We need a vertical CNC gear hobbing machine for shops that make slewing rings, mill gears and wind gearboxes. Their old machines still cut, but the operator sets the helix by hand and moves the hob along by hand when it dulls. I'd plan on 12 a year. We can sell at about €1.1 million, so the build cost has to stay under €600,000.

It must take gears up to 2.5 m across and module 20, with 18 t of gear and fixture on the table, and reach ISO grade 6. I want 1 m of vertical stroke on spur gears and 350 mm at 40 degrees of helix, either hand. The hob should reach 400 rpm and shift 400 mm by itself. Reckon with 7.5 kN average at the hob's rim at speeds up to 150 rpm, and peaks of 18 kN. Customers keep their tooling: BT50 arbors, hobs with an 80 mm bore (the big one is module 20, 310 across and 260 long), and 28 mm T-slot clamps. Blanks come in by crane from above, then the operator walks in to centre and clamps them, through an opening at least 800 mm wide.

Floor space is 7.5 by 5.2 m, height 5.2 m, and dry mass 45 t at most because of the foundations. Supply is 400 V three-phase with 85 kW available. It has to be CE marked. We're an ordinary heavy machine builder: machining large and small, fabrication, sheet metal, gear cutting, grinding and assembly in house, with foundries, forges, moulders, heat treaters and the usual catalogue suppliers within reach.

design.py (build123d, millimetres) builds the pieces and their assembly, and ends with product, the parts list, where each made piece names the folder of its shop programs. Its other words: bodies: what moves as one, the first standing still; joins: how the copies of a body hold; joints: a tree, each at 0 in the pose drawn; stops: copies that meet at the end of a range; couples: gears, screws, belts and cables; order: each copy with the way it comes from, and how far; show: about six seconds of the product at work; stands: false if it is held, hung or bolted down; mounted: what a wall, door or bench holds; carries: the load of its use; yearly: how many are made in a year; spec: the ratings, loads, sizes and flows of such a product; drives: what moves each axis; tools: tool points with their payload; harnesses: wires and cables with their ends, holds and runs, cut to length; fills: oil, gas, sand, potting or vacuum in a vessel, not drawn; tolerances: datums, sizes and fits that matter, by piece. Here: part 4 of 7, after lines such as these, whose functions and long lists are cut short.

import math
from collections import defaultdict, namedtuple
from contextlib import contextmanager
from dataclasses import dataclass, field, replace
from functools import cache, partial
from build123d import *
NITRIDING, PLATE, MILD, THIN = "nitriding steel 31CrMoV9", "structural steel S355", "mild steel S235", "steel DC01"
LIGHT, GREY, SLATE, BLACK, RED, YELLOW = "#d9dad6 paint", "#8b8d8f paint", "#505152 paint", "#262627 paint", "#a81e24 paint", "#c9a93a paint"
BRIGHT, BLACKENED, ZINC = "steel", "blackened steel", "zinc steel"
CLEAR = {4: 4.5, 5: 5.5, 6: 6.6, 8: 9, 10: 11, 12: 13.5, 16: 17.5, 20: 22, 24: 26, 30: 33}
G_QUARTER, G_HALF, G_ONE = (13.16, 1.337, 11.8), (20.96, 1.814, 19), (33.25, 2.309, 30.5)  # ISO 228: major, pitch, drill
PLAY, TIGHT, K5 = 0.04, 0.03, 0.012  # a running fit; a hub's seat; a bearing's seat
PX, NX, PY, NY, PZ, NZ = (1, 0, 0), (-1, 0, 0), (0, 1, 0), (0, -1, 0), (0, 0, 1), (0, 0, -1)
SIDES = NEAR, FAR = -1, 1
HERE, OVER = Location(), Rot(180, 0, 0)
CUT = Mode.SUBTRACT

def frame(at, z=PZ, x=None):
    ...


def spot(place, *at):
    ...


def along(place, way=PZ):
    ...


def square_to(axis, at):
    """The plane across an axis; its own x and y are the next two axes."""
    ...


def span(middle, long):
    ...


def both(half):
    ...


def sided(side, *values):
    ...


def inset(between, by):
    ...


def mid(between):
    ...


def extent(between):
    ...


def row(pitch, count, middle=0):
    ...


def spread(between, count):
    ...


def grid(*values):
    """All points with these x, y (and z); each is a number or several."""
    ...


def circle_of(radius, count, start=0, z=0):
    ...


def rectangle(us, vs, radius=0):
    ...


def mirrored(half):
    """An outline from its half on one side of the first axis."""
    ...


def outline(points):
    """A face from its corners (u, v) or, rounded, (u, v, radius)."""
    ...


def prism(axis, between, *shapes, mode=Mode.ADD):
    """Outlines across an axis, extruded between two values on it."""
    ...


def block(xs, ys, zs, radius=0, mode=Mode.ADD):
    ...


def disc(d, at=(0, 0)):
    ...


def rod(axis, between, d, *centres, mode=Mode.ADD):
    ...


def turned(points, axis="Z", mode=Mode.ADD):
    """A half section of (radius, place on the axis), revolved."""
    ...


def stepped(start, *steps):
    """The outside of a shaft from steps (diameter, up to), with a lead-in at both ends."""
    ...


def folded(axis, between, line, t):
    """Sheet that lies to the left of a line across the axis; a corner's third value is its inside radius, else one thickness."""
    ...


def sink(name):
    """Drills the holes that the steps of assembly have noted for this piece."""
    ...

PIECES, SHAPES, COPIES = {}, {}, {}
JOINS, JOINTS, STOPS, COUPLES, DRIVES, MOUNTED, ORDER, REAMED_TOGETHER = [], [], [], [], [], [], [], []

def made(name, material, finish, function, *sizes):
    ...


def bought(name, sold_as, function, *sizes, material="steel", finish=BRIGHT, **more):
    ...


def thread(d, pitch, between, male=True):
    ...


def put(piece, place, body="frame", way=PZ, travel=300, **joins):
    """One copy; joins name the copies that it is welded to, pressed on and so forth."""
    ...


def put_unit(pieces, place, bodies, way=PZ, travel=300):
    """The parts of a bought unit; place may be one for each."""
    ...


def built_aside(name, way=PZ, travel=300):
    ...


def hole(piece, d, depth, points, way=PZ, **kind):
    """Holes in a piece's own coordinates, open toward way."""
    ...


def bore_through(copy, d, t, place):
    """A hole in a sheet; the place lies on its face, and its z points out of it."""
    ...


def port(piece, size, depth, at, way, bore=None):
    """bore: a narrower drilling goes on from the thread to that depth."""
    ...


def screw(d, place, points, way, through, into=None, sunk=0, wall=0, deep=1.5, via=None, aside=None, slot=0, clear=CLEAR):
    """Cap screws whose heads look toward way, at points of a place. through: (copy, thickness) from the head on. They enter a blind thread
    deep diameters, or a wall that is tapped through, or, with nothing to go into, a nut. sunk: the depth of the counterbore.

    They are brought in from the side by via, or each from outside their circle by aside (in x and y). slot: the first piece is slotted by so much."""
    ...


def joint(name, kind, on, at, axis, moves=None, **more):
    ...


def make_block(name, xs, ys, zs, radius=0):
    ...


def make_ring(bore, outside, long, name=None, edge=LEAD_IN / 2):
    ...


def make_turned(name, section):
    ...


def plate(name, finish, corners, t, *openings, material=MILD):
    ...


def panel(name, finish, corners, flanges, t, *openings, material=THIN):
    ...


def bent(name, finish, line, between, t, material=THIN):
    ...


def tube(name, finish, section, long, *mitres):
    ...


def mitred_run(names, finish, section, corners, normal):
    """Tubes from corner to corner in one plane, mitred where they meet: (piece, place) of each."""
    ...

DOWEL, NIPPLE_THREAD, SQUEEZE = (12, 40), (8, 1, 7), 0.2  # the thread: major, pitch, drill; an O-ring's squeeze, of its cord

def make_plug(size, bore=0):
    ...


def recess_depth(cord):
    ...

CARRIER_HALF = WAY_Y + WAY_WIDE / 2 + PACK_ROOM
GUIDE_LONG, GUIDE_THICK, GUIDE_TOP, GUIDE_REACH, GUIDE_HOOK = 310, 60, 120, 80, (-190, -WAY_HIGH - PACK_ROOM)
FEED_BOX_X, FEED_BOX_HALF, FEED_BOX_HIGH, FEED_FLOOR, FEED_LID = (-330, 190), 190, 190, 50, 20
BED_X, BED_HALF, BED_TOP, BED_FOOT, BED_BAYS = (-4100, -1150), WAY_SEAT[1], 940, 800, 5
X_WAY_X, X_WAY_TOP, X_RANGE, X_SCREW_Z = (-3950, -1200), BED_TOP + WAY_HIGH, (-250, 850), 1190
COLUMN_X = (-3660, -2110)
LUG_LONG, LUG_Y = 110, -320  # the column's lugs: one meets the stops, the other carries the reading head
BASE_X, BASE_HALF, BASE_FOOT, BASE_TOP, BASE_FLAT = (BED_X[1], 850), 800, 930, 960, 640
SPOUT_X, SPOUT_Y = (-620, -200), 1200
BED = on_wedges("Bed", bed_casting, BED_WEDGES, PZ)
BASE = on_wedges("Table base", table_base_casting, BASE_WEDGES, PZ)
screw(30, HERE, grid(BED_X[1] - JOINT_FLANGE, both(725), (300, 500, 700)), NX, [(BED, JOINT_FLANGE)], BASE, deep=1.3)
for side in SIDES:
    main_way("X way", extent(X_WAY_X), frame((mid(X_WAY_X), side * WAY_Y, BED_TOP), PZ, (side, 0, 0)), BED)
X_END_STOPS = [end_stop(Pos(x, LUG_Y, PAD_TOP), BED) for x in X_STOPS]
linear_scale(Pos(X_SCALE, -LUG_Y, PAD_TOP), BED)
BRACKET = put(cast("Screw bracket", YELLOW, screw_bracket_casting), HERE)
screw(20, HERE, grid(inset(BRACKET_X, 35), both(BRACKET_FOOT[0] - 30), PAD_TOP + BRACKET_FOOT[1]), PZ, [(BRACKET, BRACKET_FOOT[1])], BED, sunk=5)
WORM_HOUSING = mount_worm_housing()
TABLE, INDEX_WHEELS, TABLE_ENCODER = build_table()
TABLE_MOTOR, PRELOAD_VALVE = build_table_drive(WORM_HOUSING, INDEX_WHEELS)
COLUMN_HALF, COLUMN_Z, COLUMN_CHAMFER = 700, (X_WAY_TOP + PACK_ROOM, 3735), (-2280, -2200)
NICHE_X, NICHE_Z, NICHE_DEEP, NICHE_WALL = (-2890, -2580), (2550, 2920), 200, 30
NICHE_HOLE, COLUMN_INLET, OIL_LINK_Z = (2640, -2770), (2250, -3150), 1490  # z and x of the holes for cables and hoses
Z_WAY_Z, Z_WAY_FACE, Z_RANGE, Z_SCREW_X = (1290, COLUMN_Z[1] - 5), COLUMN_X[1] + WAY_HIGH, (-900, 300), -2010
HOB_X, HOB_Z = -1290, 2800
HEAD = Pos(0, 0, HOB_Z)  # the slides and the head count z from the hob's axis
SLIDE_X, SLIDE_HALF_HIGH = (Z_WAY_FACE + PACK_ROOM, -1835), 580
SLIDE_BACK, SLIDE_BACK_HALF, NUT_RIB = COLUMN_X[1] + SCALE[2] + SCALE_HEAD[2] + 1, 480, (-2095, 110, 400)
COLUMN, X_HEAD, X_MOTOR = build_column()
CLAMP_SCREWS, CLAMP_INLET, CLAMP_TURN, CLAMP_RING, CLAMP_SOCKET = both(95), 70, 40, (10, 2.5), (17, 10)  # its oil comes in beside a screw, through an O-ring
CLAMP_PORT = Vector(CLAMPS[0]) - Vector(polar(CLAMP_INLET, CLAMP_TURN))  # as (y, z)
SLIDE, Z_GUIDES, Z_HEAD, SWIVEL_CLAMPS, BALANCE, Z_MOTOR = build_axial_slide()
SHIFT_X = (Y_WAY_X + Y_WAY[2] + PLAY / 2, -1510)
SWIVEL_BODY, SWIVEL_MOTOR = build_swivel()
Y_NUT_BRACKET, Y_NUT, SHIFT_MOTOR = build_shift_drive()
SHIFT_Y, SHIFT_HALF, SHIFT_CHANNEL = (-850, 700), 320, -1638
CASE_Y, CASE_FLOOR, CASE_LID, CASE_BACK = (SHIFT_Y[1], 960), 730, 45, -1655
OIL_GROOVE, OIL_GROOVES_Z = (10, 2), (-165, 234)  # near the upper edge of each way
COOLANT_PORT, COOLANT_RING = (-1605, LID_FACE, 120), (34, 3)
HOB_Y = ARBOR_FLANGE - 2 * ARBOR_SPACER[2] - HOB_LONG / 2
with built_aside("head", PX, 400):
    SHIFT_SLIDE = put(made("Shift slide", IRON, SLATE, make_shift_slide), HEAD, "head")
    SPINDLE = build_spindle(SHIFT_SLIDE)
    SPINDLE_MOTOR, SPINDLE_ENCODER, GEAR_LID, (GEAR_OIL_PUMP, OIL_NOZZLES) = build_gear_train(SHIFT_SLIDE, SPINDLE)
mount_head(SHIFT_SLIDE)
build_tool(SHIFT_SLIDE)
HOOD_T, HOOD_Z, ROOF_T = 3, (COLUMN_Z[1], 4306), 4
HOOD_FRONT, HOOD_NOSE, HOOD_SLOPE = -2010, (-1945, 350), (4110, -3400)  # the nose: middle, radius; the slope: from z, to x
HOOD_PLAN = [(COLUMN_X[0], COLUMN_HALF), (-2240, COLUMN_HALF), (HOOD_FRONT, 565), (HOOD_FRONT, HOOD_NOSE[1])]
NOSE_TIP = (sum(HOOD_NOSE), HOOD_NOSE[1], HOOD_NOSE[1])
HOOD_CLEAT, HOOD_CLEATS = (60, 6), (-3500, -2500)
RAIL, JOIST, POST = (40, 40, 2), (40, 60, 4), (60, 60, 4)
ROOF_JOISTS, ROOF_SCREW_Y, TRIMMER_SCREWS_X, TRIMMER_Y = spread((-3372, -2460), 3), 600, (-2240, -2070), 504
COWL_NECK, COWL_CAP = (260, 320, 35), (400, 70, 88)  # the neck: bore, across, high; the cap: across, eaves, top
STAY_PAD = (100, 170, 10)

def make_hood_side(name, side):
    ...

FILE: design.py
def make_cowl():
    (bore, neck, high), (cap, eaves, top) = COWL_NECK, COWL_CAP
    with BuildPart() as cowl:
        turned([(bore / 2, 0), (neck / 2, 0), (neck / 2, high), (cap / 2, high), (cap / 2, eaves), (0, top), (0, top - 4), (bore / 2, eaves)])
        for angle in (0, 90):
            prism("Z", (8, high), Rot(0, 0, angle) * outline(rectangle(both(cap), both(70))), mode=CUT)
        sink("Cowl")
    return cowl.part


def strut(name, finish, section, start, end, body="frame", way=PZ, **joins):
    run = Vector(end) - Vector(start)
    return put(tube(name, finish, section, run.length), frame(start, run.normalized()), body, way, 120, **joins)


def welded_run(names, finish, corners, normal, body="frame"):
    rails = []
    for piece, place in mitred_run(names, finish, RAIL, corners, normal):
        rails.append(put(piece, place, body, normal, 100, weld=rails[-1:]))
    return rails


def build_hood():
    inner, joist_z = COLUMN_HALF - HOOD_T, HOOD_Z[1] - JOIST[1] / 2
    with built_aside("hood", PZ, 600):
        line = [(-COLUMN_X[0], HOOD_Z[0]), (-COLUMN_X[0], HOOD_SLOPE[0]), (-HOOD_SLOPE[1], HOOD_Z[1])]
        back = put(bent("Hood back", LIGHT, line, both(inner), HOOD_T), Rot(0, 0, 90), "column")
        sides = [put(made(name, THIN, LIGHT, make_hood_side, name, side), HERE, "column", (0, side, 0), weld=back) for name, side in zip(("Near hood side", "Far hood side"), SIDES)]
        line = mirrored([(HOOD_FRONT - 15, HOOD_NOSE[1]), (*NOSE_TIP[:2], HOOD_NOSE[1] - HOOD_T)])
        nose = bent("Hood nose", LIGHT, [(y, x, *radius) for x, y, *radius in line], HOOD_Z, HOOD_T)
        put(nose, frame((0, 0, 0), PX, PZ), "column", PX, weld=sides)
        plate("Hood cleat", LIGHT, rectangle(span(0, HOOD_CLEAT[0]), span(0, HOOD_CLEAT[0])), HOOD_CLEAT[1])
        cleats = [put("Hood cleat", Pos(x, side * (inner - HOOD_CLEAT[0] / 2), HOOD_Z[0]), "column", NZ, weld=wall) for side, wall in zip(SIDES, sides) for x in HOOD_CLEATS]
        joists = [strut("Roof joist", LIGHT, JOIST, (x, -inner, joist_z), (x, inner, joist_z), "column", weld=sides) for x in ROOF_JOISTS]
        trimmers = [strut("Roof trimmer", LIGHT, JOIST, *grid((ROOF_JOISTS[-1] + JOIST[0] / 2, HOOD_FRONT - HOOD_T), side * TRIMMER_Y, joist_z), "column", weld=[joists[-1], wall])
                    for side, wall in zip(SIDES, sides)]
    for cleat in cleats:
        screw(12, COPIES[cleat].place, [(0, 0, HOOD_CLEAT[1])], PZ, [(cleat, HOOD_CLEAT[1])], COLUMN, via=(200, 0, 0))
    return joists, trimmers


def build_roof(joists, trimmers):
    """It lies on the joists and trimmers, and is screwed to them. Nobody stands on it."""
    top = HOOD_Z[1] + ROOF_T
    roof = plate("Hood roof", LIGHT, mirrored([(HOOD_SLOPE[1], COLUMN_HALF), *HOOD_PLAN[1:], NOSE_TIP]), ROOF_T, disc(COWL_NECK[0], (HOOD_NOSE[0], 0)))
    with built_aside("hood roof"):
        roof = put(roof, Pos(0, 0, HOOD_Z[1]), "column")
        cowl = put(bought("Cowl", "roof vent cowl 400", make_cowl, material="aluminium", finish=BLACK, grams=3500), Pos(HOOD_NOSE[0], 0, top), "column")
        screw(6, COPIES[cowl].place, circle_of(sum(COWL_NECK[:2]) / 4, 2, 45, -ROOF_T), NZ, [(roof, ROOF_T)], cowl, deep=2)
    for joist, x in zip(joists, ROOF_JOISTS):
        screw(8, HERE, grid(x, both(ROOF_SCREW_Y), top), PZ, [(roof, ROOF_T)], joist, wall=JOIST[2])
    for side, trimmer in zip(SIDES, trimmers):
        screw(8, HERE, grid(TRIMMER_SCREWS_X, side * TRIMMER_Y, top), PZ, [(roof, ROOF_T)], trimmer, wall=JOIST[2])


def screw_pads(pads):
    for pad in pads:
        screw(16, COPIES[pad].place, grid(0, both(60), STAY_PAD[2]), PZ, [(pad, STAY_PAD[2])], COLUMN, deep=1.25)


plate("Stay pad", GREY, rectangle(span(0, STAY_PAD[0]), span(0, STAY_PAD[1]), 8), STAY_PAD[2])
HOOD_JOISTS, HOOD_TRIMMERS = build_hood()

# ======================================================================== cutting oil, hydraulics, lubrication and drag chains
TANK_X, TANK_Y, TANK_HIGH, TANK_T = (-4500, 100), (1130, 1650), 300, 3
PUMP_AT, PUMP_FLANGE, PUMP_OUTLET = (-3900, mid(TANK_Y)), (240, 14), (-110, 70)  # the outlet: y and z
CONVEYOR_Y, CONVEYOR_INLET = (1140, 1440), inset(SPOUT_X, -20)
CONVEYOR = [(TANK_T, -900), (TANK_T, -105), (620, 250), (620, 470), (850, 470, 60), (850, 240, 60), (300, -75), (300, -900)]  # as (z, x)
BIN_X, BIN_Y, BIN_HIGH = (160, 580), (1130, 1890), 410
POWER_PACK_X, POWER_PACK_Y, POWER_PACK_TOP, MANIFOLD = (-5060, -4360), (320, 1020), 640, ((-4560, -4400), (700, 1000), 800)
ACCUMULATOR = (225, (POWER_PACK_X[0] + 170, POWER_PACK_Y[1] - 170))
RESISTOR_AT, RESISTOR = (-3650, -1540), (450, 220, 320)
LUBRICATOR_AT, LUBRICATOR = (NICHE_HOLE[1], NICHE_DEEP - COLUMN_HALF, mid(NICHE_Z)), (124, 330, 12)
CHAIN_Y, CHAIN_R, CHAIN_PITCH, CHAIN_END, CHAIN_SPARE = 920, 250, 91, 80, 100
CHAIN_INSIDE, CHAIN_OUTSIDE, LANES = (64, 150), (84, 184), span(CHAIN_Y, 72)  # cables lie in one lane, hoses in the other
TROUGH_X, TROUGH = (-2800, -1400), (220, 190, 4)
RISER_X, RISER_T, RISER_WIDE, RISER_STAYS, X_CHAIN_END = -2850, 10, 170, (1350, 3000), -2400
RISER_FOOT = TROUGH[1] + 2 * CHAIN_R + CHAIN_OUTSIDE[0] + 1
CARRIER_X, CARRIER_Z = RISER_X + 2 * CHAIN_R + 1, (HOB_Z, HOB_Z + 820)
X_CHAIN_START, Z_CHAIN_START = X_CHAIN_END + mid(X_RANGE), CARRIER_Z[1] + mid(Z_RANGE)
TROUGH_TIES, FOOT_TIE = (TROUGH_X[0] + 100, X_CHAIN_START - 360), X_CHAIN_END - 130
RISER_TIES, CARRIER_TIES = spread((1100, Z_CHAIN_START - 130), 4), (CARRIER_Z[1] - 390, CARRIER_Z[1] - 490)


def make_chain(name, travel):
    """Its fixed end lies on z = 0 at x = 0, in the middle of the travel, and its bend is toward +x."""
    bend, level = (extent(travel) / 2 + CHAIN_SPARE - mid(travel)) / 2, CHAIN_OUTSIDE[0] / 2
    with BuildPart() as chain:
        for (high, wide), mode in ((CHAIN_OUTSIDE, Mode.ADD), (CHAIN_INSIDE, CUT)):
            sides = [[(level + CHAIN_R - r, -CHAIN_END), (level + CHAIN_R - r, bend + r, r), (level + CHAIN_R + r, bend + r, r), (level + CHAIN_R + r, -mid(travel) - CHAIN_END)]
                     for r in span(CHAIN_R, high)]
            prism("Y", span(0, wide), sides[0] + sides[1][::-1], mode=mode)
        prism("Z", (0, 2 * (level + CHAIN_R)), *[rectangle(span(bend - (k + 0.5) * CHAIN_PITCH, CHAIN_PITCH / 2), span(0, CHAIN_INSIDE[1]))
                                                 for k in range(int((bend - max(0, -mid(travel))) / CHAIN_PITCH))], mode=CUT)
        for angle in row(math.degrees(CHAIN_PITCH / CHAIN_R), 8, 90):
            prism("Y", span(0, CHAIN_INSIDE[1]), Pos(level + CHAIN_R, bend) * Rot(0, 0, angle) * outline(rectangle(span(CHAIN_R, 3 * level), span(0, 40))), mode=CUT)
        sink(name)
    return chain.part


def make_z_carrier():
    with BuildPart() as carrier:
        folded("Z", CARRIER_Z, [(CARRIER_X, CHAIN_Y + RISER_WIDE / 2), (CARRIER_X, CARRIER_HALF, 1.5 * RISER_T), (SLIDE_X[1] - 10, CARRIER_HALF)], RISER_T)
        prism("Y", span(CARRIER_HALF, 30), rectangle((HOB_Z + SLIDE_HALF_HIGH - GUIDE_LONG - 15, HOOD_Z[0]), (Z_WAY_FACE + GUIDE_HOOK[0] - 15, HOB_X), 15), mode=CUT)
        sink("Z carrier")
    return carrier.part


def make_coolant_pump():
    with BuildPart() as pump:
        turned(stepped(40 - TANK_HIGH, (150, 150 - TANK_HIGH), (70, 0), PUMP_FLANGE, (130, 130), (175, 420)))
        rod("Y", (PUMP_OUTLET[0], 0), 60, (PUMP_OUTLET[1], 0))
        block((0, 140), both(45), (230, 320), 5)
        sink("Coolant pump")
    return pump.part


def make_conveyor():
    with BuildPart() as conveyor:
        prism("Y", CONVEYOR_Y, CONVEYOR)
        block(CONVEYOR_INLET, inset(CONVEYOR_Y, 15), (130, TANK_HIGH), mode=CUT)
        rod("Y", (CONVEYOR_Y[1], CONVEYOR_Y[1] + 200), 150, (740, 360))
    return conveyor.part


def make_chip_bin():
    with BuildPart() as tub:
        block(BIN_X, BIN_Y, (0, BIN_HIGH), 10)
        block(inset(BIN_X, 2), inset(BIN_Y, 2), (2, BIN_HIGH), 8, CUT)
        prism("Y", span(BIN_Y[1], 10), rectangle(span(BIN_HIGH - 60, 32), span(mid(BIN_X), 130), 15), mode=CUT)
    return tub.part


def make_power_pack():
    with BuildPart() as pack:
        block(POWER_PACK_X, POWER_PACK_Y, (80, POWER_PACK_TOP), 20)
        prism("Z", (0, 80), *[rectangle(span(x, 80), POWER_PACK_Y) for x in inset(POWER_PACK_X, 70)])
        rod("Z", (POWER_PACK_TOP, POWER_PACK_TOP + 430), 260, (POWER_PACK_X[0] + 190, POWER_PACK_Y[0] + 190))
        rod("Z", (POWER_PACK_TOP, POWER_PACK_TOP + 900), *ACCUMULATOR)
        block(*MANIFOLD[:2], (POWER_PACK_TOP, MANIFOLD[2]))
    return pack.part


def make_lubricator():
    d, high, back = LUBRICATOR
    with BuildPart() as pump:
        block(span(0, d + 56), span(0, high), (0, back), 6)
        rod("Y", span(0, high), d - 10, (back + d / 2 - 12, 0))
        for ys in ((-high / 2, 40 - high / 2), (10, 50), (high / 2 - 20, high / 2)):
            rod("Y", ys, d, (back + d / 2 - 11, 0))
        sink("Lubricator")
    return pump.part


def build_fluid_units():
    with built_aside("coolant tank", PY, 600):
        line = [(TANK_Y[0], TANK_HIGH), *grid(TANK_Y, 0), (TANK_Y[1], TANK_HIGH)]
        tank = put(bent("Coolant tank", GREY, line, (0, extent(TANK_X) / 2 - TANK_T), TANK_T, MILD), Pos(mid(TANK_X), 0))
        rear = put("Coolant tank", Pos(TANK_X[0] + TANK_T, 0), weld=tank)
        ends = [put(plate("Tank end", GREY, rectangle(TANK_Y, (0, TANK_HIGH)), TANK_T), square_to("X", x).location, weld=half) for x, half in ((TANK_X[0], rear), (TANK_X[1] - TANK_T, tank))]
        openings = disc(170, PUMP_AT), rectangle((CONVEYOR[0][1] - 10, TANK_X[1] + 50), (TANK_Y[0] - 50, CONVEYOR_Y[1] + 110), 10)
        top = put(plate("Tank top", GREY, rectangle(TANK_X, TANK_Y), 2 * TANK_T, *openings), Pos(0, 0, TANK_HIGH), weld=[tank, rear, *ends])
    place = Pos(*PUMP_AT, TANK_HIGH + 2 * TANK_T)
    pump = put(bought("Coolant pump", "immersion coolant pump 200 L/min, 400 V 1.5 kW", make_coolant_pump, finish=SLATE, grams=28000), place, travel=320)
    screw(8, place, circle_of(PUMP_FLANGE[0] / 2 - 14, 4, 45, PUMP_FLANGE[1]), PZ, [(pump, PUMP_FLANGE[1])], top, wall=2 * TANK_T)
    conveyor = put(bought("Chip conveyor", "magnetic chip conveyor 300 wide with gear motor, 400 V 0.37 kW", make_conveyor, finish=SLATE, grams=140000), HERE, way=[(0, 100, 0), (0, 0, 400)], rests=tank)
    pack = "hydraulic power pack 250 L, 400 V 5.5 kW, 100 bar, 25 L/min, with relief valve, accumulator, pressure switch and four valves 24 V"
    pack = put(bought("Power pack", pack, make_power_pack, finish=SLATE, grams=260000), HERE)
    resistor = bought("Braking resistors", "two braking resistors 700 V, 3 kW steady and 40 kW peak each, IP65 in a perforated cage", make_block, None, *[span(0, size) for size in RESISTOR[:2]],
                      (0, RESISTOR[2]), 10, finish=ZINC, grams=18000)
    resistor = put(resistor, Pos(*RESISTOR_AT))
    MOUNTED.extend([tank, rear, pack, resistor])
    place = frame(LUBRICATOR_AT, NY)
    lubricator = put(bought("Lubricator", "metering oil pump 3 L, 20 bar, 230 V 30 W", make_lubricator, material="aluminium", finish=LIGHT, grams=4000), place, "column", NY)
    screw(8, place, grid(both(LUBRICATOR[0] / 2 + 14), 100, LUBRICATOR[2]), PZ, [(lubricator, LUBRICATOR[2])], COLUMN, wall=NICHE_WALL)
    return tank, pump, conveyor, pack, resistor, lubricator


def drill_passages():
    """Oil reaches the clamps and the near distributor through the axial slide; cutting oil and way oil pass through the shift slide."""
    x, y, _ = UNCLAMP_PORT
    galleries, (bore, cord) = both(CLAMP_PORT.X), CLAMP_RING
    recess = bore + 2 * cord, recess_depth(cord)
    port("Axial slide", G_QUARTER, round(y - galleries[0]) + GALLERY_D, UNCLAMP_PORT, PY, GALLERY_D)
    bought("Gallery plug", "screw plug G1/4 with seal", make_plug, G_QUARTER, finish=ZINC, threads=[thread(*G_QUARTER[:2], (0, -12))])
    for at in grid(UPRIGHT_GALLERY_X, galleries, -SLIDE_HALF_HIGH):
        port("Axial slide", G_QUARTER, round(SLIDE_HALF_HIGH + CLAMP_PORT.Y) + GALLERY_D, at, NZ, GALLERY_D)
        put("Gallery plug", HEAD * frame(at, NZ), "slide", NZ, 30)
    hole("Axial slide", 7, x - SLIDE_BACK, grid(SLIDE_BACK, galleries, both(CLAMP_PORT.Y)), NX, counterbore=recess)
    for side in SIDES:
        mouth = [(LUBE_GALLERY[0], side * CARRIER_HALF, LUBE_GALLERY[1])]
        hole("Axial slide", GALLERY_D, 20, mouth, (0, side, 0), counterbore=recess)
        hole("Axial slide", GALLERY_D, CARRIER_HALF + 5 - 220 * side, mouth, (0, side, 0))
    x, _, z = COOLANT_PORT
    hole("Gear case lid", G_ONE[2], CASE_LID, [(z, x, CASE_LID)], through=True, thread=(*G_ONE[:2], 22))
    hole("Shift slide", 30, round(CASE_Y[1] - HOB_Y) + 20, [(x, CASE_Y[1], z)], PY)
    hole("Shift slide", COOLANT_RING[0] + 2 * COOLANT_RING[1], recess_depth(COOLANT_RING[1]), [(x, CASE_Y[1], z)], PY, fit=True)
    port("Shift slide", G_ONE, SHIFT_X[1] - x + 20, (SHIFT_X[1], HOB_Y, z), PX)
    section = [(12, -13), (G_ONE[0] / 2, -13), (G_ONE[0] / 2, 0), (21, 0), (21, 12), (13, 45), (10, 45)]
    put(bought("Coolant nozzle", "flood nozzle G1", make_turned, None, section, finish=BLACKENED, threads=[thread(*G_ONE[:2], (0, -13))]), HEAD * frame((SHIFT_X[1], HOB_Y, z), PX), "head",
        [(20, 0, 0), (0, 0, 120), (400, 0, 0)])
    for (x, y, z), groove in zip(WAY_OIL_PORTS, OIL_GROOVES_Z):
        hole("Shift slide", NIPPLE_THREAD[2], groove + 10 - z, [(x, y, z)], NZ)
        hole("Shift slide", NIPPLE_THREAD[2], 14, [(x, y, z)], NZ, thread=(*NIPPLE_THREAD[:2], 8))
        hole("Shift slide", GALLERY_D, round(x - SHIFT_X[0]), [(SHIFT_X[0], y, groove)], NX)


def tie_holes(copy, t, points, way):
    """A hole on each side of both lanes, for cable ties; points: their x and z on the face that looks that way."""
    for x, z in points:
        for y in row(extent(LANES), 3, CHAIN_Y):
            bore_through(copy, 12, t, frame((x, y, z), way))


def build_chains():
    wide, high, t = TROUGH
    ys = span(CHAIN_Y, wide)
    trough = put(panel("Chain trough", GREY, rectangle(TROUGH_X, sided(NEAR, *ys)), [60, high] * 2, t, material=MILD), Pos(0, 0, high) * OVER, way=PY)
    for x in inset(TROUGH_X, 30):
        bore_through(trough, CLEAR[10], t, Pos(x, CHAIN_Y, high))  # for the floor anchors
    MOUNTED.append(trough)
    with built_aside("riser", PY, 100):
        line = [(-RISER_X, Z_CHAIN_START), (-RISER_X, RISER_FOOT, CHAIN_R), (-X_CHAIN_END, RISER_FOOT)]
        riser = put(bent("Riser", LIGHT, line[::-1], span(CHAIN_Y, RISER_WIDE), RISER_T, MILD), Rot(0, 0, 90), "column")
        x = RISER_X + RISER_T + POST[0] / 2
        stays = [strut("Riser stay", LIGHT, POST, *grid(x, (COLUMN_HALF + STAY_PAD[2], CHAIN_Y + RISER_WIDE / 2), z), "column", PX, weld=riser) for z in RISER_STAYS]
        pads = [put("Stay pad", frame((x, COLUMN_HALF, z), PY), "column", NY, weld=stay) for z, stay in zip(RISER_STAYS, stays)]
    screw_pads(pads)
    carrier = put(made("Z carrier", MILD, BLACK, make_z_carrier), HERE, "slide", PY, 100)
    screw(16, HERE, grid(mid(SLIDE_X), CARRIER_HALF + RISER_T, row(90, 3, HOB_Z + 125)), PY, [(carrier, RISER_T)], SLIDE)
    wall = (CHAIN_OUTSIDE[0] - CHAIN_INSIDE[0]) / 2
    for axis, travel, place, end in (("X", X_RANGE, Pos(X_CHAIN_START, CHAIN_Y, high + 1), Pos(-mid(X_RANGE), 0, 2 * CHAIN_R)),
                                     ("Z", Z_RANGE, frame((RISER_X - CHAIN_OUTSIDE[0], CHAIN_Y, Z_CHAIN_START), PX, PZ), HERE)):
        piece = bought(f"{axis} drag chain", f"drag chain 64 x 150 inside, R 250, travel {extent(travel)}", make_chain, f"{axis} drag chain", travel, material="PA6-GF30", finish="black plastic")
        chain = put(piece, place, "column", PY, 250)
        screw(8, place * end, grid(-CHAIN_END / 2, both(60), CHAIN_OUTSIDE[0] - wall), NZ, [(chain, wall)], riser, wall=RISER_T, via=along(place, (-120, 0, 0)))
    tie_holes(trough, t, grid(TROUGH_TIES, high), PZ)
    tie_holes(riser, RISER_T, [(FOOT_TIE, RISER_FOOT)], NZ)
    tie_holes(riser, RISER_T, grid(RISER_X, RISER_TIES), NX)
    tie_holes(carrier, RISER_T, grid(CARRIER_X, CARRIER_TIES), NX)
    return trough, riser, carrier


GALLERY_D, GALLERY_X, UPRIGHT_GALLERY_X = 8, -1948, -1985  # the cross galleries keep 12 of iron toward the screw's channel
UNCLAMP_PORT, LUBE_GALLERY, WAY_OIL_PORTS = (GALLERY_X, CARRIER_HALF, -CLAMP_PORT.Y), (GALLERY_X, -135), grid(-1555, (560, 480), -SHIFT_HALF)  # from the hob's axis
drill_passages()
CHAIN_TROUGH, RISER, Z_CARRIER = build_chains()
TANK, COOLANT_PUMP, CHIP_CONVEYOR, POWER_PACK, RESISTORS, OIL_PUMP = build_fluid_units()

# ======================================================================== deck
GUARD_X, GUARD_HALF, GUARD_CORNER, WAIST, WAIST_Z = (-5180, 1500), 1890, 500, (80, 160, 4), (1110, 1270)
DECK_Z, DECK_T, WALK_T, DECK_GAP = 1155, 8, 6, WAIST[0] + 2
DECK_HALF, DECK_X, DECK_HOLE, DECK_NOTCH = GUARD_HALF - DECK_GAP, (BASE_X[0], GUARD_X[1] - DECK_GAP), 985, 600
BEAM, BEAMS_Y, CROSS_BEAM_X, WALK_EDGES, WALK_POSTS = (60, 100, 3), (1080, 1700), 1170, (860, 1050), (-4250, -1750)
DECK_POSTS, ANCHOR_PLATE, ANCHORS = [*grid(-800, BEAMS_Y), *grid(CROSS_BEAM_X, (150, 1650))], (170, 80, 10), both(60)
CABLE_NOTCH, STOP_SEAMS = (120, 45), (-4094, 676)
WALK_X, WALK_INNER, DECK_LIFTS = (GUARD_X[0] + DECK_GAP, DECK_X[0] - 2), CARRIER_HALF + GUIDE_THICK + 10, (2340, 1290)
FLOOR_END, FLOOR_LAP, FLOOR_JOISTS = COLUMN_X[0] + X_RANGE[0] - 20, 100, (-5060, -4380)  # the floor behind the column
RISER_SLOT, TOE_BAR = ((RISER_X + X_RANGE[0] - 100, RISER_X + X_RANGE[1] + 40), span(CHAIN_Y, 180)), (80, 30, 3)


def deck_post(name, at, top, beam):
    post = strut(name, SLATE, POST, *grid(*at, (ANCHOR_PLATE[2], top)), way=NZ, weld=beam)
    foot = plate("Anchor plate", SLATE, rectangle(span(0, ANCHOR_PLATE[0]), span(0, ANCHOR_PLATE[1]), 8), ANCHOR_PLATE[2], *[disc(CLEAR[12], at) for at in grid(ANCHORS, 0)])
    MOUNTED.append(put(foot, Pos(*at), way=NZ, weld=post))


def walkway_outline(side):
    """It reaches up to the guide blocks; the far one leaves room for the power pack and the riser."""
    (rear, front), ((start, end), (_, far)), joint_x = WALK_X, RISER_SLOT, FLOOR_END + 2
    inner = [(rear, WALK_EDGES[1]), *grid(joint_x, (WALK_EDGES[1], WALK_INNER)), *grid(start, (WALK_INNER, far)), *grid(end, (far, WALK_INNER))] if side == FAR else [(rear, WALK_INNER)]
    return [*inner, *grid(front, (WALK_INNER, DECK_HALF)), (rear, DECK_HALF)]


def build_deck(side, hand, edge, lift):
    """One half of the deck round the table, and the walkway beside the column."""
    lying = lambda t: Pos(0, 0, DECK_Z - t) if side == FAR else Pos(0, 0, DECK_Z) * OVER
    notches = [rectangle(span(x, CABLE_NOTCH[0]), span(DECK_HALF, 2 * CABLE_NOTCH[1]), 10) for x in STOP_SEAMS]
    z = DECK_Z - DECK_T - BEAM[1] / 2
    dodge = lambda move, lift: [(0, 0, 300), move, (0, 0, lift - 300)] if side == NEAR else [(0, 0, lift)]  # past the door's guides
    with built_aside(f"{hand} deck", [*dodge((0, 20, 0), lift), (0, side * 1500, 0)]):
        cross = strut("Cross beam", SLATE, BEAM, *grid(CROSS_BEAM_X, sided(side, 1, BEAMS_Y[1] + BEAM[0] / 2), z))
        beams = [strut("Deck beam", SLATE, BEAM, *grid((DECK_X[0], CROSS_BEAM_X - BEAM[0] / 2), side * y, z), weld=cross) for y in BEAMS_Y]
        stub = strut("Deck stub", SLATE, BEAM, *grid(DECK_X[0] + 200, sided(side, DECK_NOTCH + 20, BEAMS_Y[0] - BEAM[0] / 2), z), weld=beams[0])
        for (x, y), beam in zip(DECK_POSTS, [*beams, cross, cross]):
            deck_post("Deck post", (x, side * y), z - BEAM[1] / 2, beam)
        corners = [(0, 1), (DECK_X[1], 1), (DECK_X[1], DECK_HALF, GUARD_CORNER - DECK_GAP), (DECK_X[0], DECK_HALF), (DECK_X[0], DECK_NOTCH), (0, DECK_NOTCH)]
        put(plate("Deck plate", GREY, corners, DECK_T, disc(2 * DECK_HOLE), notches[1]), lying(DECK_T), weld=[cross, stub, *beams])
    z = DECK_Z - WALK_T - BEAM[1] / 2
    with built_aside(f"{hand} walkway", [*dodge((-320, 0, 0), min(DECK_LIFTS)), (0, side * 1100, 0)]):
        walk = put(plate(f"{hand} walkway", GREY, walkway_outline(side), WALK_T, *notches[:side == NEAR]), lying(WALK_T))
        for y in (edge + BEAM[0] / 2, BEAMS_Y[1]):
            beam = strut("Walkway beam", SLATE, BEAM, *grid(WALK_X, side * y, z), way=NZ, weld=walk)
            for x in WALK_POSTS:
                deck_post("Walkway post", (x, side * y), z - BEAM[1] / 2, beam)
    return walk


def close_floor(walks):
    """A plate lies on both walkways, over the X motor and the power pack; it has two holes for slings. A toe bar closes the riser's slot."""
    ys, (box, lugs) = (-WALK_EDGES[0] - FLOOR_LAP, WALK_EDGES[1] + FLOOR_LAP), (FEED_BOX_HALF + 10, 80 - LUG_Y)
    notch = mirrored([(BED_X[0] - FEED_BOX_HIGH - FEED_LID - 25, box), (BED_X[0], box), (BED_X[0], lugs), (FLOOR_END + 10, lugs)])
    openings = [notch, disc(ACCUMULATOR[0] + 30, ACCUMULATOR[1]), *[disc(30, at) for at in grid(mid((WALK_X[0], BED_X[0])), span(mid(ys), 1200))]]
    with built_aside("rear floor", PZ, 500):
        floor = put(plate("Rear floor", GREY, rectangle((WALK_X[0], FLOOR_END), ys), DECK_T, *openings), Pos(0, 0, DECK_Z))
        for x in FLOOR_JOISTS:
            strut("Floor joist", SLATE, JOIST, *grid(x, inset((-WALK_INNER, WALK_EDGES[1]), 5), DECK_Z - JOIST[1] / 2), way=NZ, weld=floor)
    for walk, y in zip(walks, inset(ys, 20)):
        screw(8, HERE, grid(inset((WALK_X[0], FLOOR_END), 100), y, DECK_Z + DECK_T), PZ, [(floor, DECK_T)], walk, wall=WALK_T)
    xs, y = inset(RISER_SLOT[0], -100), RISER_SLOT[1][0] - TOE_BAR[1] / 2
    put(tube("Toe bar", GREY, TOE_BAR, extent(xs)), frame((xs[0], y, DECK_Z + TOE_BAR[0] / 2), PX, PZ), way=[(0, 0, 20), (-1200, 0, 0)], weld=walks[1])


# ======================================================================== guard
SHEET, FLANGE, FLANGE_SCREW, GUARD_TOPS, GUARD_POST = 2, 35, 20, (2315, 2840), (80, 60, 4)
CORNER_ENDS, SLOPE_X, DOORWAY = (STOP_SEAMS[1], 1230), (-2705, -2190), (-850, 460)
WALL_START, BACK_HALF = GUARD_X[0] + GUARD_POST[0], GUARD_HALF - GUARD_POST[1]
REAR_SEAMS, SKIRT_SEAMS = [WALL_START, STOP_SEAMS[0], -3164, SLOPE_X[1]], spread((WALL_START, CORNER_ENDS[0]), 5)
SEAM_SCREW, HATCH = 150, ((140, 600), 520)  # the chip bin comes out through the hatch
ENTRY_AT, ENTRY_D = (-3030, 290), 120  # x and z at which the cables leave the cabinet
END_WINDOW, END_PANES, PANE_T, WINDOW_T, PANE_LAP = (990, (1445, 2312), 170), ((65, 915), (1515, 2225), 100), 8, 6, 30  # half width or y, z, lower corner
DOOR_Y, DOOR_FLANGE, DOOR_LAP, DOOR_TRAVEL, DOOR_PANE = -1846, 40, 30, 1000, ((-730, 80), (1485, 2095), 25)
DOOR_RAIL, CARRIAGE, CARRIAGES_X, DOOR_STOP = (23, 22), (80, 44, 42), (-700, 310), (50, 24, 36)
HANDLE_X, HANDLE_Z, HANDLE_D, HANDLE_OUT = 254, (1456, 2122), 30, 70
INTERLOCK, INTERLOCK_PLATE, LOCK_TONGUE, LOCK_SCREWS = (70, 32, 130), (8, 30, 70), (25, 3, 20), (39, 58)
JAMBS, JAMB_T = {"Wide": (-1434, DOORWAY[0]), "Narrow": (DOORWAY[1], CORNER_ENDS[0])}, GUARD_POST[2]
DOOR_PLAY, GUIDE_LIP = 4, 45  # the door's top runs under a guide on each post
STATION, STATION_Z, MUSHROOM = (72, 62), 2000, [(0, 0), (14, 0), (14, 18), (20, 18), (20, 32, 6), (0, 32)]


def wall_frame(wall):
    """Its x runs along the wall, its y up and its z inward. A wall is its outward way and its distance from the origin."""
    out, distance = wall
    return frame(Vector(out) * distance, -Vector(out), Vector(out).cross(Vector(PZ)))


NEAR_WALL, FAR_WALL, END_WALL, BACK_WALL = (wall_frame(wall) for wall in ((NY, GUARD_HALF), (PY, GUARD_HALF), (PX, GUARD_X[1]), (NX, -GUARD_X[0])))


def corner_line(inward=0):
    x, y = GUARD_X[1] - inward, GUARD_HALF - inward
    return [(x, CORNER_ENDS[1]), (x, y, GUARD_CORNER - inward), (CORNER_ENDS[0], y)]


def make_corner_sheet(name, high):
    start, (*corner, radius), end = corner_line()
    with BuildPart() as sheet:
        folded("Z", span(0, high), [corner_line(FLANGE)[0], start, (*corner, radius - SHEET), end, corner_line(FLANGE)[-1]], SHEET)
        sink(name)
    return sheet.part


def make_corner_rail():
    wide, high, wall = WAIST
    with BuildPart() as rail:
        with BuildLine() as path:
            FilletPolyline(*[p[:2] for p in corner_line(wide / 2)], radius=GUARD_CORNER - wide / 2)
        section = outline(rectangle(span(0, wide), span(0, high), wall)) - outline(rectangle(span(0, wide - 2 * wall), span(0, high - 2 * wall)))
        sweep(Plane(corner_line(wide / 2)[0], PX, PY) * section, path.line)
        sink("Corner rail")
    return rail.part


def corner_place(side, z):
    return Pos(0, 0, z) * (HERE if side == FAR else OVER)


def guard_corner(name, finish, side, zs):
    """A rolled sheet with a rib welded in at the bottom and at the top; gives all three."""
    ends = [rectangle(span(CORNER_ENDS[0], 6 * SHEET), span(GUARD_HALF, 200)), rectangle(span(GUARD_X[1], 200), span(CORNER_ENDS[1], 6 * SHEET))]
    rib = plate(f"{name} rib", finish, [*corner_line(SHEET), *corner_line(FLANGE)[::-1]], SHEET, *ends, material=THIN)
    PIECES[rib]["folder"] = "corner_rib"
    with built_aside(f"{name} {side}"):
        sheet = put(made(name, THIN, finish, make_corner_sheet, name, extent(zs)), corner_place(side, mid(zs)))
        return sheet, *[put(rib, corner_place(side, z) * Pos(0, 0, -SHEET / 2), way=way, weld=sheet) for z, way in zip(inset(zs, SHEET / 2), (NZ, PZ))]


def corner_screws(side, z):
    return [(CORNER_ENDS[0] + SEAM_SCREW, side * (GUARD_HALF - FLANGE_SCREW), z), (GUARD_X[1] - FLANGE_SCREW, side * (CORNER_ENDS[1] + SEAM_SCREW), z)]

def guard_panel(name, wall, between, zs, top=(), foot=(), openings=(), butt=0):
    """A tray on a wall. top: its upper corners, if they differ; foot: the corners of a notch; butt: the side that is welded to the next. Neither has flanges.

    Gives the copy, its wall and its ends."""
    (left, right), shift = sorted(between), Vector(-mid(between), -zs[0])
    corners = [(left, zs[0]), *foot, (right, zs[0]), *(top or grid((right, left), zs[1]))]
    flanges = [FLANGE, *[0, 0, 0, FLANGE] * bool(foot), *[FLANGE] * (len(corners) - len(foot) - 1)]
    if butt:
        flanges[butt] = 0
    piece = panel(name, LIGHT if zs[0] else BLACK, [(u + shift.X, v + shift.Y) for u, v in corners], flanges, SHEET, *[Pos(shift) * outline(each) for each in openings])
    return put(piece, wall * Pos(-shift), way=along(wall, NZ), travel=100), wall, (left, right)


def wall_sections(wall, zs, *sections):
    """The panels of a section, each (name, ends, more), are spot-welded flange to flange. Gives all panels."""
    tier = []
    for section in sections:
        with built_aside(f"wall section {len(COPIES)}", along(wall, NZ), 100):
            trays = [guard_panel(name, wall, between, zs, **dict(*more)) for name, between, *more in section]
            JOINS.extend([a[0], b[0], "weld"] for a, b in zip(trays, trays[1:]))
        tier += trays
    return tier


def back_wall(name, post_name, finish, zs):
    """Two panels, welded to each other and to the corner posts. Gives the panels and the posts."""
    with built_aside(name.lower(), NX, 100):
        tier = wall_sections(BACK_WALL, zs, [(name, (0, side * BACK_HALF)) for side in SIDES])
        return tier, [strut(post_name, finish, GUARD_POST, *grid(mid((GUARD_X[0], WALL_START)), side * mid((BACK_HALF, GUARD_HALF)), zs), way=NX, weld=each[0])
                      for side, each in zip(SIDES, tier)]


def join_panels(tier, heights, ends):
    """Screws through the flanges at each seam; ends: the corner post or sheet that lies beyond a place on the wall."""
    for k, (copy, wall, between) in enumerate(tier):
        for side, u in zip(SIDES, between):
            other = ends.get(u) or next((each[0] for each in tier[:k] if u in each[2]), None)
            if other and [other, copy, "weld"] not in JOINS:
                seats, way = grid(u - side * SHEET, heights(spot(wall, u, 0, 0).X), FLANGE_SCREW), (-side, 0, 0)
                if "post" in other:
                    screw(8, wall, seats, way, [(copy, SHEET)], other, wall=GUARD_POST[2])
                else:
                    screw(8, wall, seats, way, [(copy, SHEET), (other, SHEET)], via=along(wall, (0, 0, 100)))


def on_rail(tier, rail, z, way):
    for copy, wall, between in tier:
        places = inset(between, SEAM_SCREW) if extent(between) > 4 * SEAM_SCREW else mid(between)
        screw(8, wall, grid(places, z + way[1] * SHEET, FLANGE_SCREW), way, [(copy, SHEET)], rail, wall=WAIST[2], via=along(wall, (0, 0, 100)))


def door_post(size, rail):
    """A channel in line with the panels, welded on the flat of the waist rail. Its cap hooks over the door."""
    xs, top, behind = JAMBS[size], GUARD_TOPS[0], DOOR_Y + SHEET + RAIL[0] + DOOR_PLAY + JAMB_T
    line = [(FLANGE - GUARD_HALF, xs[1]), *grid(WAIST[2] - GUARD_HALF, xs[::-1]), (FLANGE - GUARD_HALF, xs[0])]
    post = put(bent(f"{size} door post", LIGHT, [(-y, x) for y, x in line[::-1]], (WAIST_Z[1], top - JAMB_T), JAMB_T, PLATE), frame((0, 0, 0), PX, PZ), weld=rail)
    put(bent(f"{size} door guide", LIGHT, [(behind, top - GUIDE_LIP), (behind, top), (-GUARD_HALF, top)], xs, JAMB_T, PLATE), HERE, weld=post)
    return post


def close_tier(walls, posts, corners, heights, jamb=None):
    """walls: the panels of the near, far and end wall; jamb: the door post at which the near wall ends."""
    for side, tier, post, corner in zip(SIDES, walls, posts, corners):
        join_panels(tier, heights, {side * WALL_START: post, side * CORNER_ENDS[0]: corner[0], -JAMBS["Wide"][0]: jamb})
    join_panels(walls[2], heights, {-side * CORNER_ENDS[1]: corner[0] for side, corner in zip(SIDES, corners)})


def end_pane(side, by=0):
    (inner, outer), (low, top) = (inset(each, -by) for each in END_PANES[:2])
    return [(side * inner, low, 10 + by), (side * outer, low, END_PANES[2] + by), (side * outer, top, 10 + by), (side * inner, top, 10 + by)]


def door_pane(by=0):
    return rectangle(inset(sided(NEAR, *DOOR_PANE[0]), -by), inset(DOOR_PANE[1], -by), DOOR_PANE[2] + by)


def glaze(name, corners, place, flipped, opening, sheet, surround):
    """The pane lies inside the sheet, and is screwed through it into the frame."""
    (us, vs), turn = opening, Pos(0, 0, PANE_T) * Rot(0, 180, 0) if flipped else HERE
    pane = put(plate(name, "clear", corners, PANE_T, material="PC"), place * Pos(0, 0, SHEET) * turn, COPIES[sheet].body, along(place), 30)
    seats = [*grid(inset(us, 150), inset(vs, -PANE_LAP / 2), SHEET + PANE_T), *grid(inset(us, -PANE_LAP / 2), inset(vs, 150), SHEET + PANE_T)]
    screw(6, place, seats, PZ, [(pane, PANE_T), (sheet, SHEET)], surround, wall=WINDOW_T)


def build_guard():
    lower, low, tall = (0, WAIST_Z[0]), *((WAIST_Z[1], top) for top in GUARD_TOPS)
    bays, (hatch, hatch_top) = list(zip(SKIRT_SEAMS, SKIRT_SEAMS[1:])), HATCH
    special = {(NEAR, 1): ("Cable skirt", {"openings": [rectangle(span(-ENTRY_AT[0], ENTRY_D + 60), span(ENTRY_AT[1], ENTRY_D + 60), 30)]}),
               (FAR, 3): ("Hatch skirt", {"foot": [(hatch[0], 0), *grid(hatch, hatch_top), (hatch[1], 0)]})}
    skirts = []
    for side, wall in zip(SIDES, (NEAR_WALL, FAR_WALL)):
        trays = [(name, sided(side, *bay), more) for k, bay in enumerate(bays) for name, more in [special.get((side, k), ("Side skirt", {}))]]
        skirts.append(wall_sections(wall, lower, trays[:2], trays[2:]))
    skirts.append(wall_sections(END_WALL, lower, [("End skirt", (0, side * CORNER_ENDS[1])) for side in SIDES]))
    back, posts = back_wall("Back skirt", "Skirt post", BLACK, lower)
    skirts.append(back)
    feet = [guard_corner("Corner skirt", BLACK, side, lower) for side in SIDES]
    MOUNTED.extend(each[0] for tier in (*skirts, feet) for each in tier)
    for copy, _, between in (each for tier in skirts for each in tier):  # for the floor anchors
        hole(COPIES[copy].piece, CLEAR[10], SHEET, grid(both(extent(between) / 2 - 45), SHEET, FLANGE_SCREW), PY, through=True)
    close_tier(skirts, posts, feet, lambda x: SEAM_SCREW)

    z, inward = mid(WAIST_Z), WAIST[0] / 2
    side_rail = lambda side, hand: strut(f"{hand} waist rail", RED, WAIST, *grid((GUARD_X[0], CORNER_ENDS[0]), side * (GUARD_HALF - inward), z))
    with built_aside("door frame"):
        near = side_rail(NEAR, "Near")
        jambs = [door_post(size, near) for size in JAMBS]
    rails = [near, side_rail(FAR, "Far"), strut("End waist rail", RED, WAIST, *grid(GUARD_X[1] - inward, both(CORNER_ENDS[1]), z)),
             strut("Back waist rail", RED, WAIST, *grid(GUARD_X[0] + inward, both(GUARD_HALF - WAIST[0]), z))]
    bends = [put(made("Corner rail", MILD, RED, make_corner_rail), corner_place(side, z)) for side in SIDES]
    for tier, rail in zip(skirts, rails):
        on_rail(tier, rail, WAIST_Z[0], NY)
    for side, foot, bend in zip(SIDES, feet, bends):
        screw(8, HERE, corner_screws(side, WAIST_Z[0] - SHEET), NZ, [(foot[2], SHEET)], bend, wall=WAIST[2], via=(-120, -120 * side, 0))
    close_floor([build_deck(*each) for each in zip(SIDES, ("Near", "Far"), WALK_EDGES, DECK_LIFTS)])

    panels, seam = [], mid((SLOPE_X[1], DOORWAY[1]))
    fronts = [("Low panel", SLOPE_X[1], JAMBS["Wide"][0])], [("Long panel", SLOPE_X[1], seam), ("Long panel", seam, DOORWAY[1]), ("Filler panel", *JAMBS["Narrow"])]
    for side, hand, wall, front in zip(SIDES, ("Near", "Far"), (NEAR_WALL, FAR_WALL), fronts):
        slope = [(side * x, top) for x, top in zip((SLOPE_X[1], SLOPE_X[0], REAR_SEAMS[2]), (low[1], tall[1], tall[1]))][::side]
        front = [(name, sided(side, *xs), {"top": grid(sided(side, *xs)[::-1], low[1])}) for name, *xs in front]
        panels.append(wall_sections(wall, tall, [("Wide rear panel", sided(side, *REAR_SEAMS[:2])), ("Narrow rear panel", sided(side, *REAR_SEAMS[1:3]))],
                                    [(f"{hand} slope panel", sided(side, *REAR_SEAMS[2:]), {"top": slope}), *front]))
    with built_aside("window panel", PX, 100):
        windows = [guard_panel(f"{hand} window panel", END_WALL, (0, side * CORNER_ENDS[1]), low, openings=[end_pane(side)], butt=-side) for side, hand in zip(SIDES, ("Far", "Near"))]
        JOINS.append([*(window[0] for window in windows), "weld"])
        half, (sill, head), radius = END_WINDOW
        surround = plate("Window frame", GREY, [(-half, sill, radius), (half, sill, radius), (half, head), (-half, head)], WINDOW_T, *[end_pane(side) for side in SIDES])
        surround = put(surround, END_WALL * Pos(0, 0, -WINDOW_T), way=PX)
        for side, window in zip(SIDES, windows):
            glaze("End pane", end_pane(FAR, PANE_LAP), END_WALL, side == NEAR, (sided(side, *END_PANES[0]), END_PANES[1]), window[0], surround)
    back, posts = back_wall("Back panel", "Guard post", LIGHT, tall)
    panels += [windows, back]
    corners = [guard_corner("Corner panel", LIGHT, side, low) for side in SIDES]
    for tier, rail in zip(panels, rails):
        on_rail(tier, rail, WAIST_Z[1], PY)
    for side, corner, bend in zip(SIDES, corners, bends):
        screw(8, HERE, corner_screws(side, WAIST_Z[1] + SHEET), PZ, [(corner[1], SHEET)], bend, wall=WAIST[2])
    close_tier(panels, posts, corners, lambda x: [top - SEAM_SCREW for top in GUARD_TOPS] if x < SLOPE_X[0] else inset(low, SEAM_SCREW), jambs[0])
    screw(8, HERE, grid(CORNER_ENDS[0] + SHEET, FLANGE_SCREW - GUARD_HALF, inset(low, SEAM_SCREW)), PX, [(corners[0][0], SHEET)], jambs[1], wall=JAMB_T)
    return near, [[(each[0], SHEET) for each in panels[0][:2]], [(jambs[1], JAMB_T), (corners[0][0], SHEET)]]


def stop_station(place):
    """It stands on z = 0; gives its box."""
    sold_as = "emergency stop station 72 x 72, two NC contacts, 24 V, M12 socket"
    box = bought("Stop station", sold_as, make_block, "Stop station", span(0, STATION[0]), span(0, STATION[0]), (0, STATION[1]), 6, material="aluminium", finish="yellow paint", grams=300)
    button = bought("Stop station button", sold_as, make_turned, None, MUSHROOM, material="PA66", finish="red plastic")
    return put_unit([box, button], [place, place * Pos(0, 0, STATION[1])], ["frame"] * 2, along(place), 100)[0]


def rail_section(by=0):
    """As (y, z); the carriage wraps its head."""
    half, high = DOOR_RAIL[0] / 2 + by, DOOR_RAIL[1]
    return [p[::-1] for p in mirrored([(0, half), (8 + by, half), (11 + by, half - 3), (14 - by, half - 3), (17 - by, half), (high + by, half)])]


def make_door_rail(between):
    with BuildPart() as rail:
        prism("X", between, rail_section())
        sink("Door rail")
    return rail.part


def make_carriage():
    with BuildPart() as carriage:
        block(span(0, CARRIAGE[0]), span(0, CARRIAGE[1]), (6, CARRIAGE[2]))
        prism("X", span(0, CARRIAGE[0]), rail_section(PLAY), mode=CUT)
        sink("Door carriage")
    return carriage.part


def make_handle_foot():
    with BuildPart() as foot:
        prism("Y", both(22), [(0, -22), (HANDLE_OUT + 22, -22, 21), (HANDLE_OUT + 22, 22, 21), (0, 22)])
        rod("Y", (-10, 22), HANDLE_D, (HANDLE_OUT, 0), mode=CUT)
        sink("Handle foot")
    return foot.part


def make_guard_tongue():
    """The lock's bolt falls into its window."""
    (t, wide, high), (long, thick, blade) = INTERLOCK_PLATE, LOCK_TONGUE
    with BuildPart() as tongue:
        block((0, t), span(0, wide), span(0, high))
        prism("Y", span(0, thick), [p[::-1] for p in mirrored([(t, blade / 2), (t + long - 4, blade / 2), (t + long, blade / 2 - 3)])])
        prism("Y", span(0, thick), rectangle(span(0, blade / 2), span(t + long / 2, 10)), mode=CUT)
        sink("Guard lock plate")
    return tongue.part


def make_guard_lock():
    (long, wide, high), (deep, thick, blade) = INTERLOCK, LOCK_TONGUE
    with BuildPart() as lock:
        block((0, long), span(0, wide), (0, high), 3)
        block((0, deep + 1), span(0, thick + 2), span(high - INTERLOCK_PLATE[2] / 2, blade + 2), mode=CUT)
        sink("Guard lock")
    return lock.part


def build_door(waist):
    """It is slid in under the guides from its open end, before it has its handle."""
    xs, zs = inset(DOORWAY, -DOOR_LAP), (WAIST_Z[1] + CARRIAGE[2], GUARD_TOPS[0] - JAMB_T - DOOR_PLAY)
    track, face = Pos(0, DOOR_Y + DOOR_FLANGE / 2, WAIST_Z[1]), wall_frame((NY, -DOOR_Y))
    ends, sold_as = inset((CARRIAGES_X[0] - DOOR_TRAVEL, CARRIAGES_X[1]), -CARRIAGE[0] / 2), "door guide rail 25, 2090 long, with two sealed ball carriages"
    unit = [bought("Door rail", sold_as, make_door_rail, ends), *[bought("Door carriage", sold_as, make_carriage)] * 2]
    rail, *carriages = put_unit(unit, [track, *(track * Pos(x, 0) for x in CARRIAGES_X)], ["frame", "door", "door"], PY, 100)
    screw(6, track, grid(spread(inset(ends, 95), 6), 0, DOOR_RAIL[1]), PZ, [(rail, DOOR_RAIL[1])], waist, sunk=7, wall=WAIST[2])
    bought("Door stop", "end stop for door guide rail 25, with rubber face", make_block, "Door stop", span(0, DOOR_STOP[0]), span(0, DOOR_STOP[1]), (0, DOOR_STOP[2]), 2, finish=BLACKENED)
    for x, at, carriage in zip(inset(ends, -DOOR_STOP[0] / 2), (-DOOR_TRAVEL, 0), carriages):
        stop = put("Door stop", track * Pos(x, 0), travel=60)
        screw(8, track, grid(span(x, 26), 0, DOOR_STOP[2]), PZ, [(stop, DOOR_STOP[2])], waist, sunk=11, wall=WAIST[2])
        STOPS.append({"joint": "door", "at": at, "between": [carriage, stop]})
    lock = "tongue guard lock, locked by spring and released by a solenoid 24 V, holding 1300 N, two safe outputs and escape release"
    with built_aside("door", [(JAMBS["Wide"][0] - xs[1] - 50, 0, 0), (0, 0, 1100)]):
        door = put(panel("Door", LIGHT, rectangle(sided(NEAR, *xs), zs), [DOOR_FLANGE] * 4, SHEET, door_pane()), face, "door")
        strut("Door head", LIGHT, RAIL, *grid(inset(xs, 2 * SHEET), DOOR_Y + SHEET + RAIL[0] / 2, zs[1] - SHEET - RAIL[1] / 2), "door", PY, weld=door)
        surround = put(plate("Door window frame", GREY, door_pane(PANE_LAP + 5), WINDOW_T, door_pane()), face * Pos(0, 0, -WINDOW_T), "door", NY)
        glaze("Door pane", door_pane(PANE_LAP), face, False, (sided(NEAR, *DOOR_PANE[0]), DOOR_PANE[1]), door, surround)
        place = track * Pos(xs[1], 0, INTERLOCK[2] - INTERLOCK_PLATE[2] / 2)
        keeper = put(bought("Guard lock plate", "actuator for the guard lock, a coded tongue on its plate", make_guard_tongue, finish=ZINC), place, "door", PX)
        screw(5, place, grid(-SHEET, 0, both(22)), NX, [(door, SHEET)], keeper, wall=INTERLOCK_PLATE[0])
    for carriage in carriages:
        screw(8, COPIES[carriage].place, grid(both(22), 0, CARRIAGE[2] + SHEET), PZ, [(door, SHEET)], carriage, deep=1.25)
    sold_as = "tubular machine handle 30, 666 between its feet"
    unit = [bought("Handle bar", sold_as, make_ring, HANDLE_D - 4, HANDLE_D, extent(HANDLE_Z) + 20, material="aluminium", finish="aluminium"),
            *[bought("Handle foot", sold_as, make_handle_foot, material="aluminium", finish=BLACK)] * 2]
    places = [Pos(HANDLE_X, DOOR_Y - HANDLE_OUT, HANDLE_Z[0] - 10), *(frame((HANDLE_X, DOOR_Y, z), NY, way) for z, way in zip(HANDLE_Z, (PX, NX)))]
    for foot in put_unit(unit, places, ["door"] * 3, NY)[1:]:
        screw(8, COPIES[foot].place, [(0, 0, -SHEET)], NZ, [(door, SHEET)], foot, deep=2)
    place = track * Pos(xs[1] + INTERLOCK_PLATE[0] + 0.2, 0)
    switch = put(bought("Guard lock", lock, make_guard_lock, material="aluminium", finish=RED, grams=900), place, way=[(LOCK_TONGUE[0] + 5, 0, 0), (0, 300, 0)])
    screw(6, place, grid(LOCK_SCREWS, 0, INTERLOCK[2]), PZ, [(switch, INTERLOCK[2])], waist, sunk=75, wall=WAIST[2])
    joint("door", "slide", "frame", track.position, PX, range=(-DOOR_TRAVEL, 0))
    return switch


NEAR_WAIST, STATION_FLANGES = build_guard()
GUARD_LOCK = build_door(NEAR_WAIST)
STATIONS = []  # inside, behind the column and at the table
for x, flanges in zip(STOP_SEAMS, STATION_FLANGES):
    STATIONS.append(stop_station(frame((x + SHEET + STATION[0] / 2, 3 * SHEET - GUARD_HALF, STATION_Z), PY)))
    screw(5, HERE, grid(x - flanges[0][1], FLANGE_SCREW - GUARD_HALF, span(STATION_Z, 40)), NX, flanges, STATIONS[-1], deep=1.2)

# ======================================================================== operator's platform
PLATFORM_X, PLATFORM_Y, PLATFORM_T, STRINGER = (-1448, 400), (-2752, -1902), 4, (70, 960, 310)  # the stringer: foot, lower edge, knee
RISE, TREAD_DEEP, NOSING = DECK_Z / 5, 265, 40
LEG, LEGS_X, STAIR_FOOT_X, FOOT_PLATE, BRACE_Z = (50, 50, 3), (-1400, 315), 1282, 12, 290
RAILING_X, HANDRAIL_Z, KNEE_Z, HANDRAIL_BEVEL, HANDRAIL_KNEE = spread((-1425, 250), 4), 2235, 1735, 85, 280
TOE_HIGH = 100  # the knee rail lies midway between the toe board and the handrail
STAIR_POSTS_X = spread((RAILING_X[-1], 1290), 3)
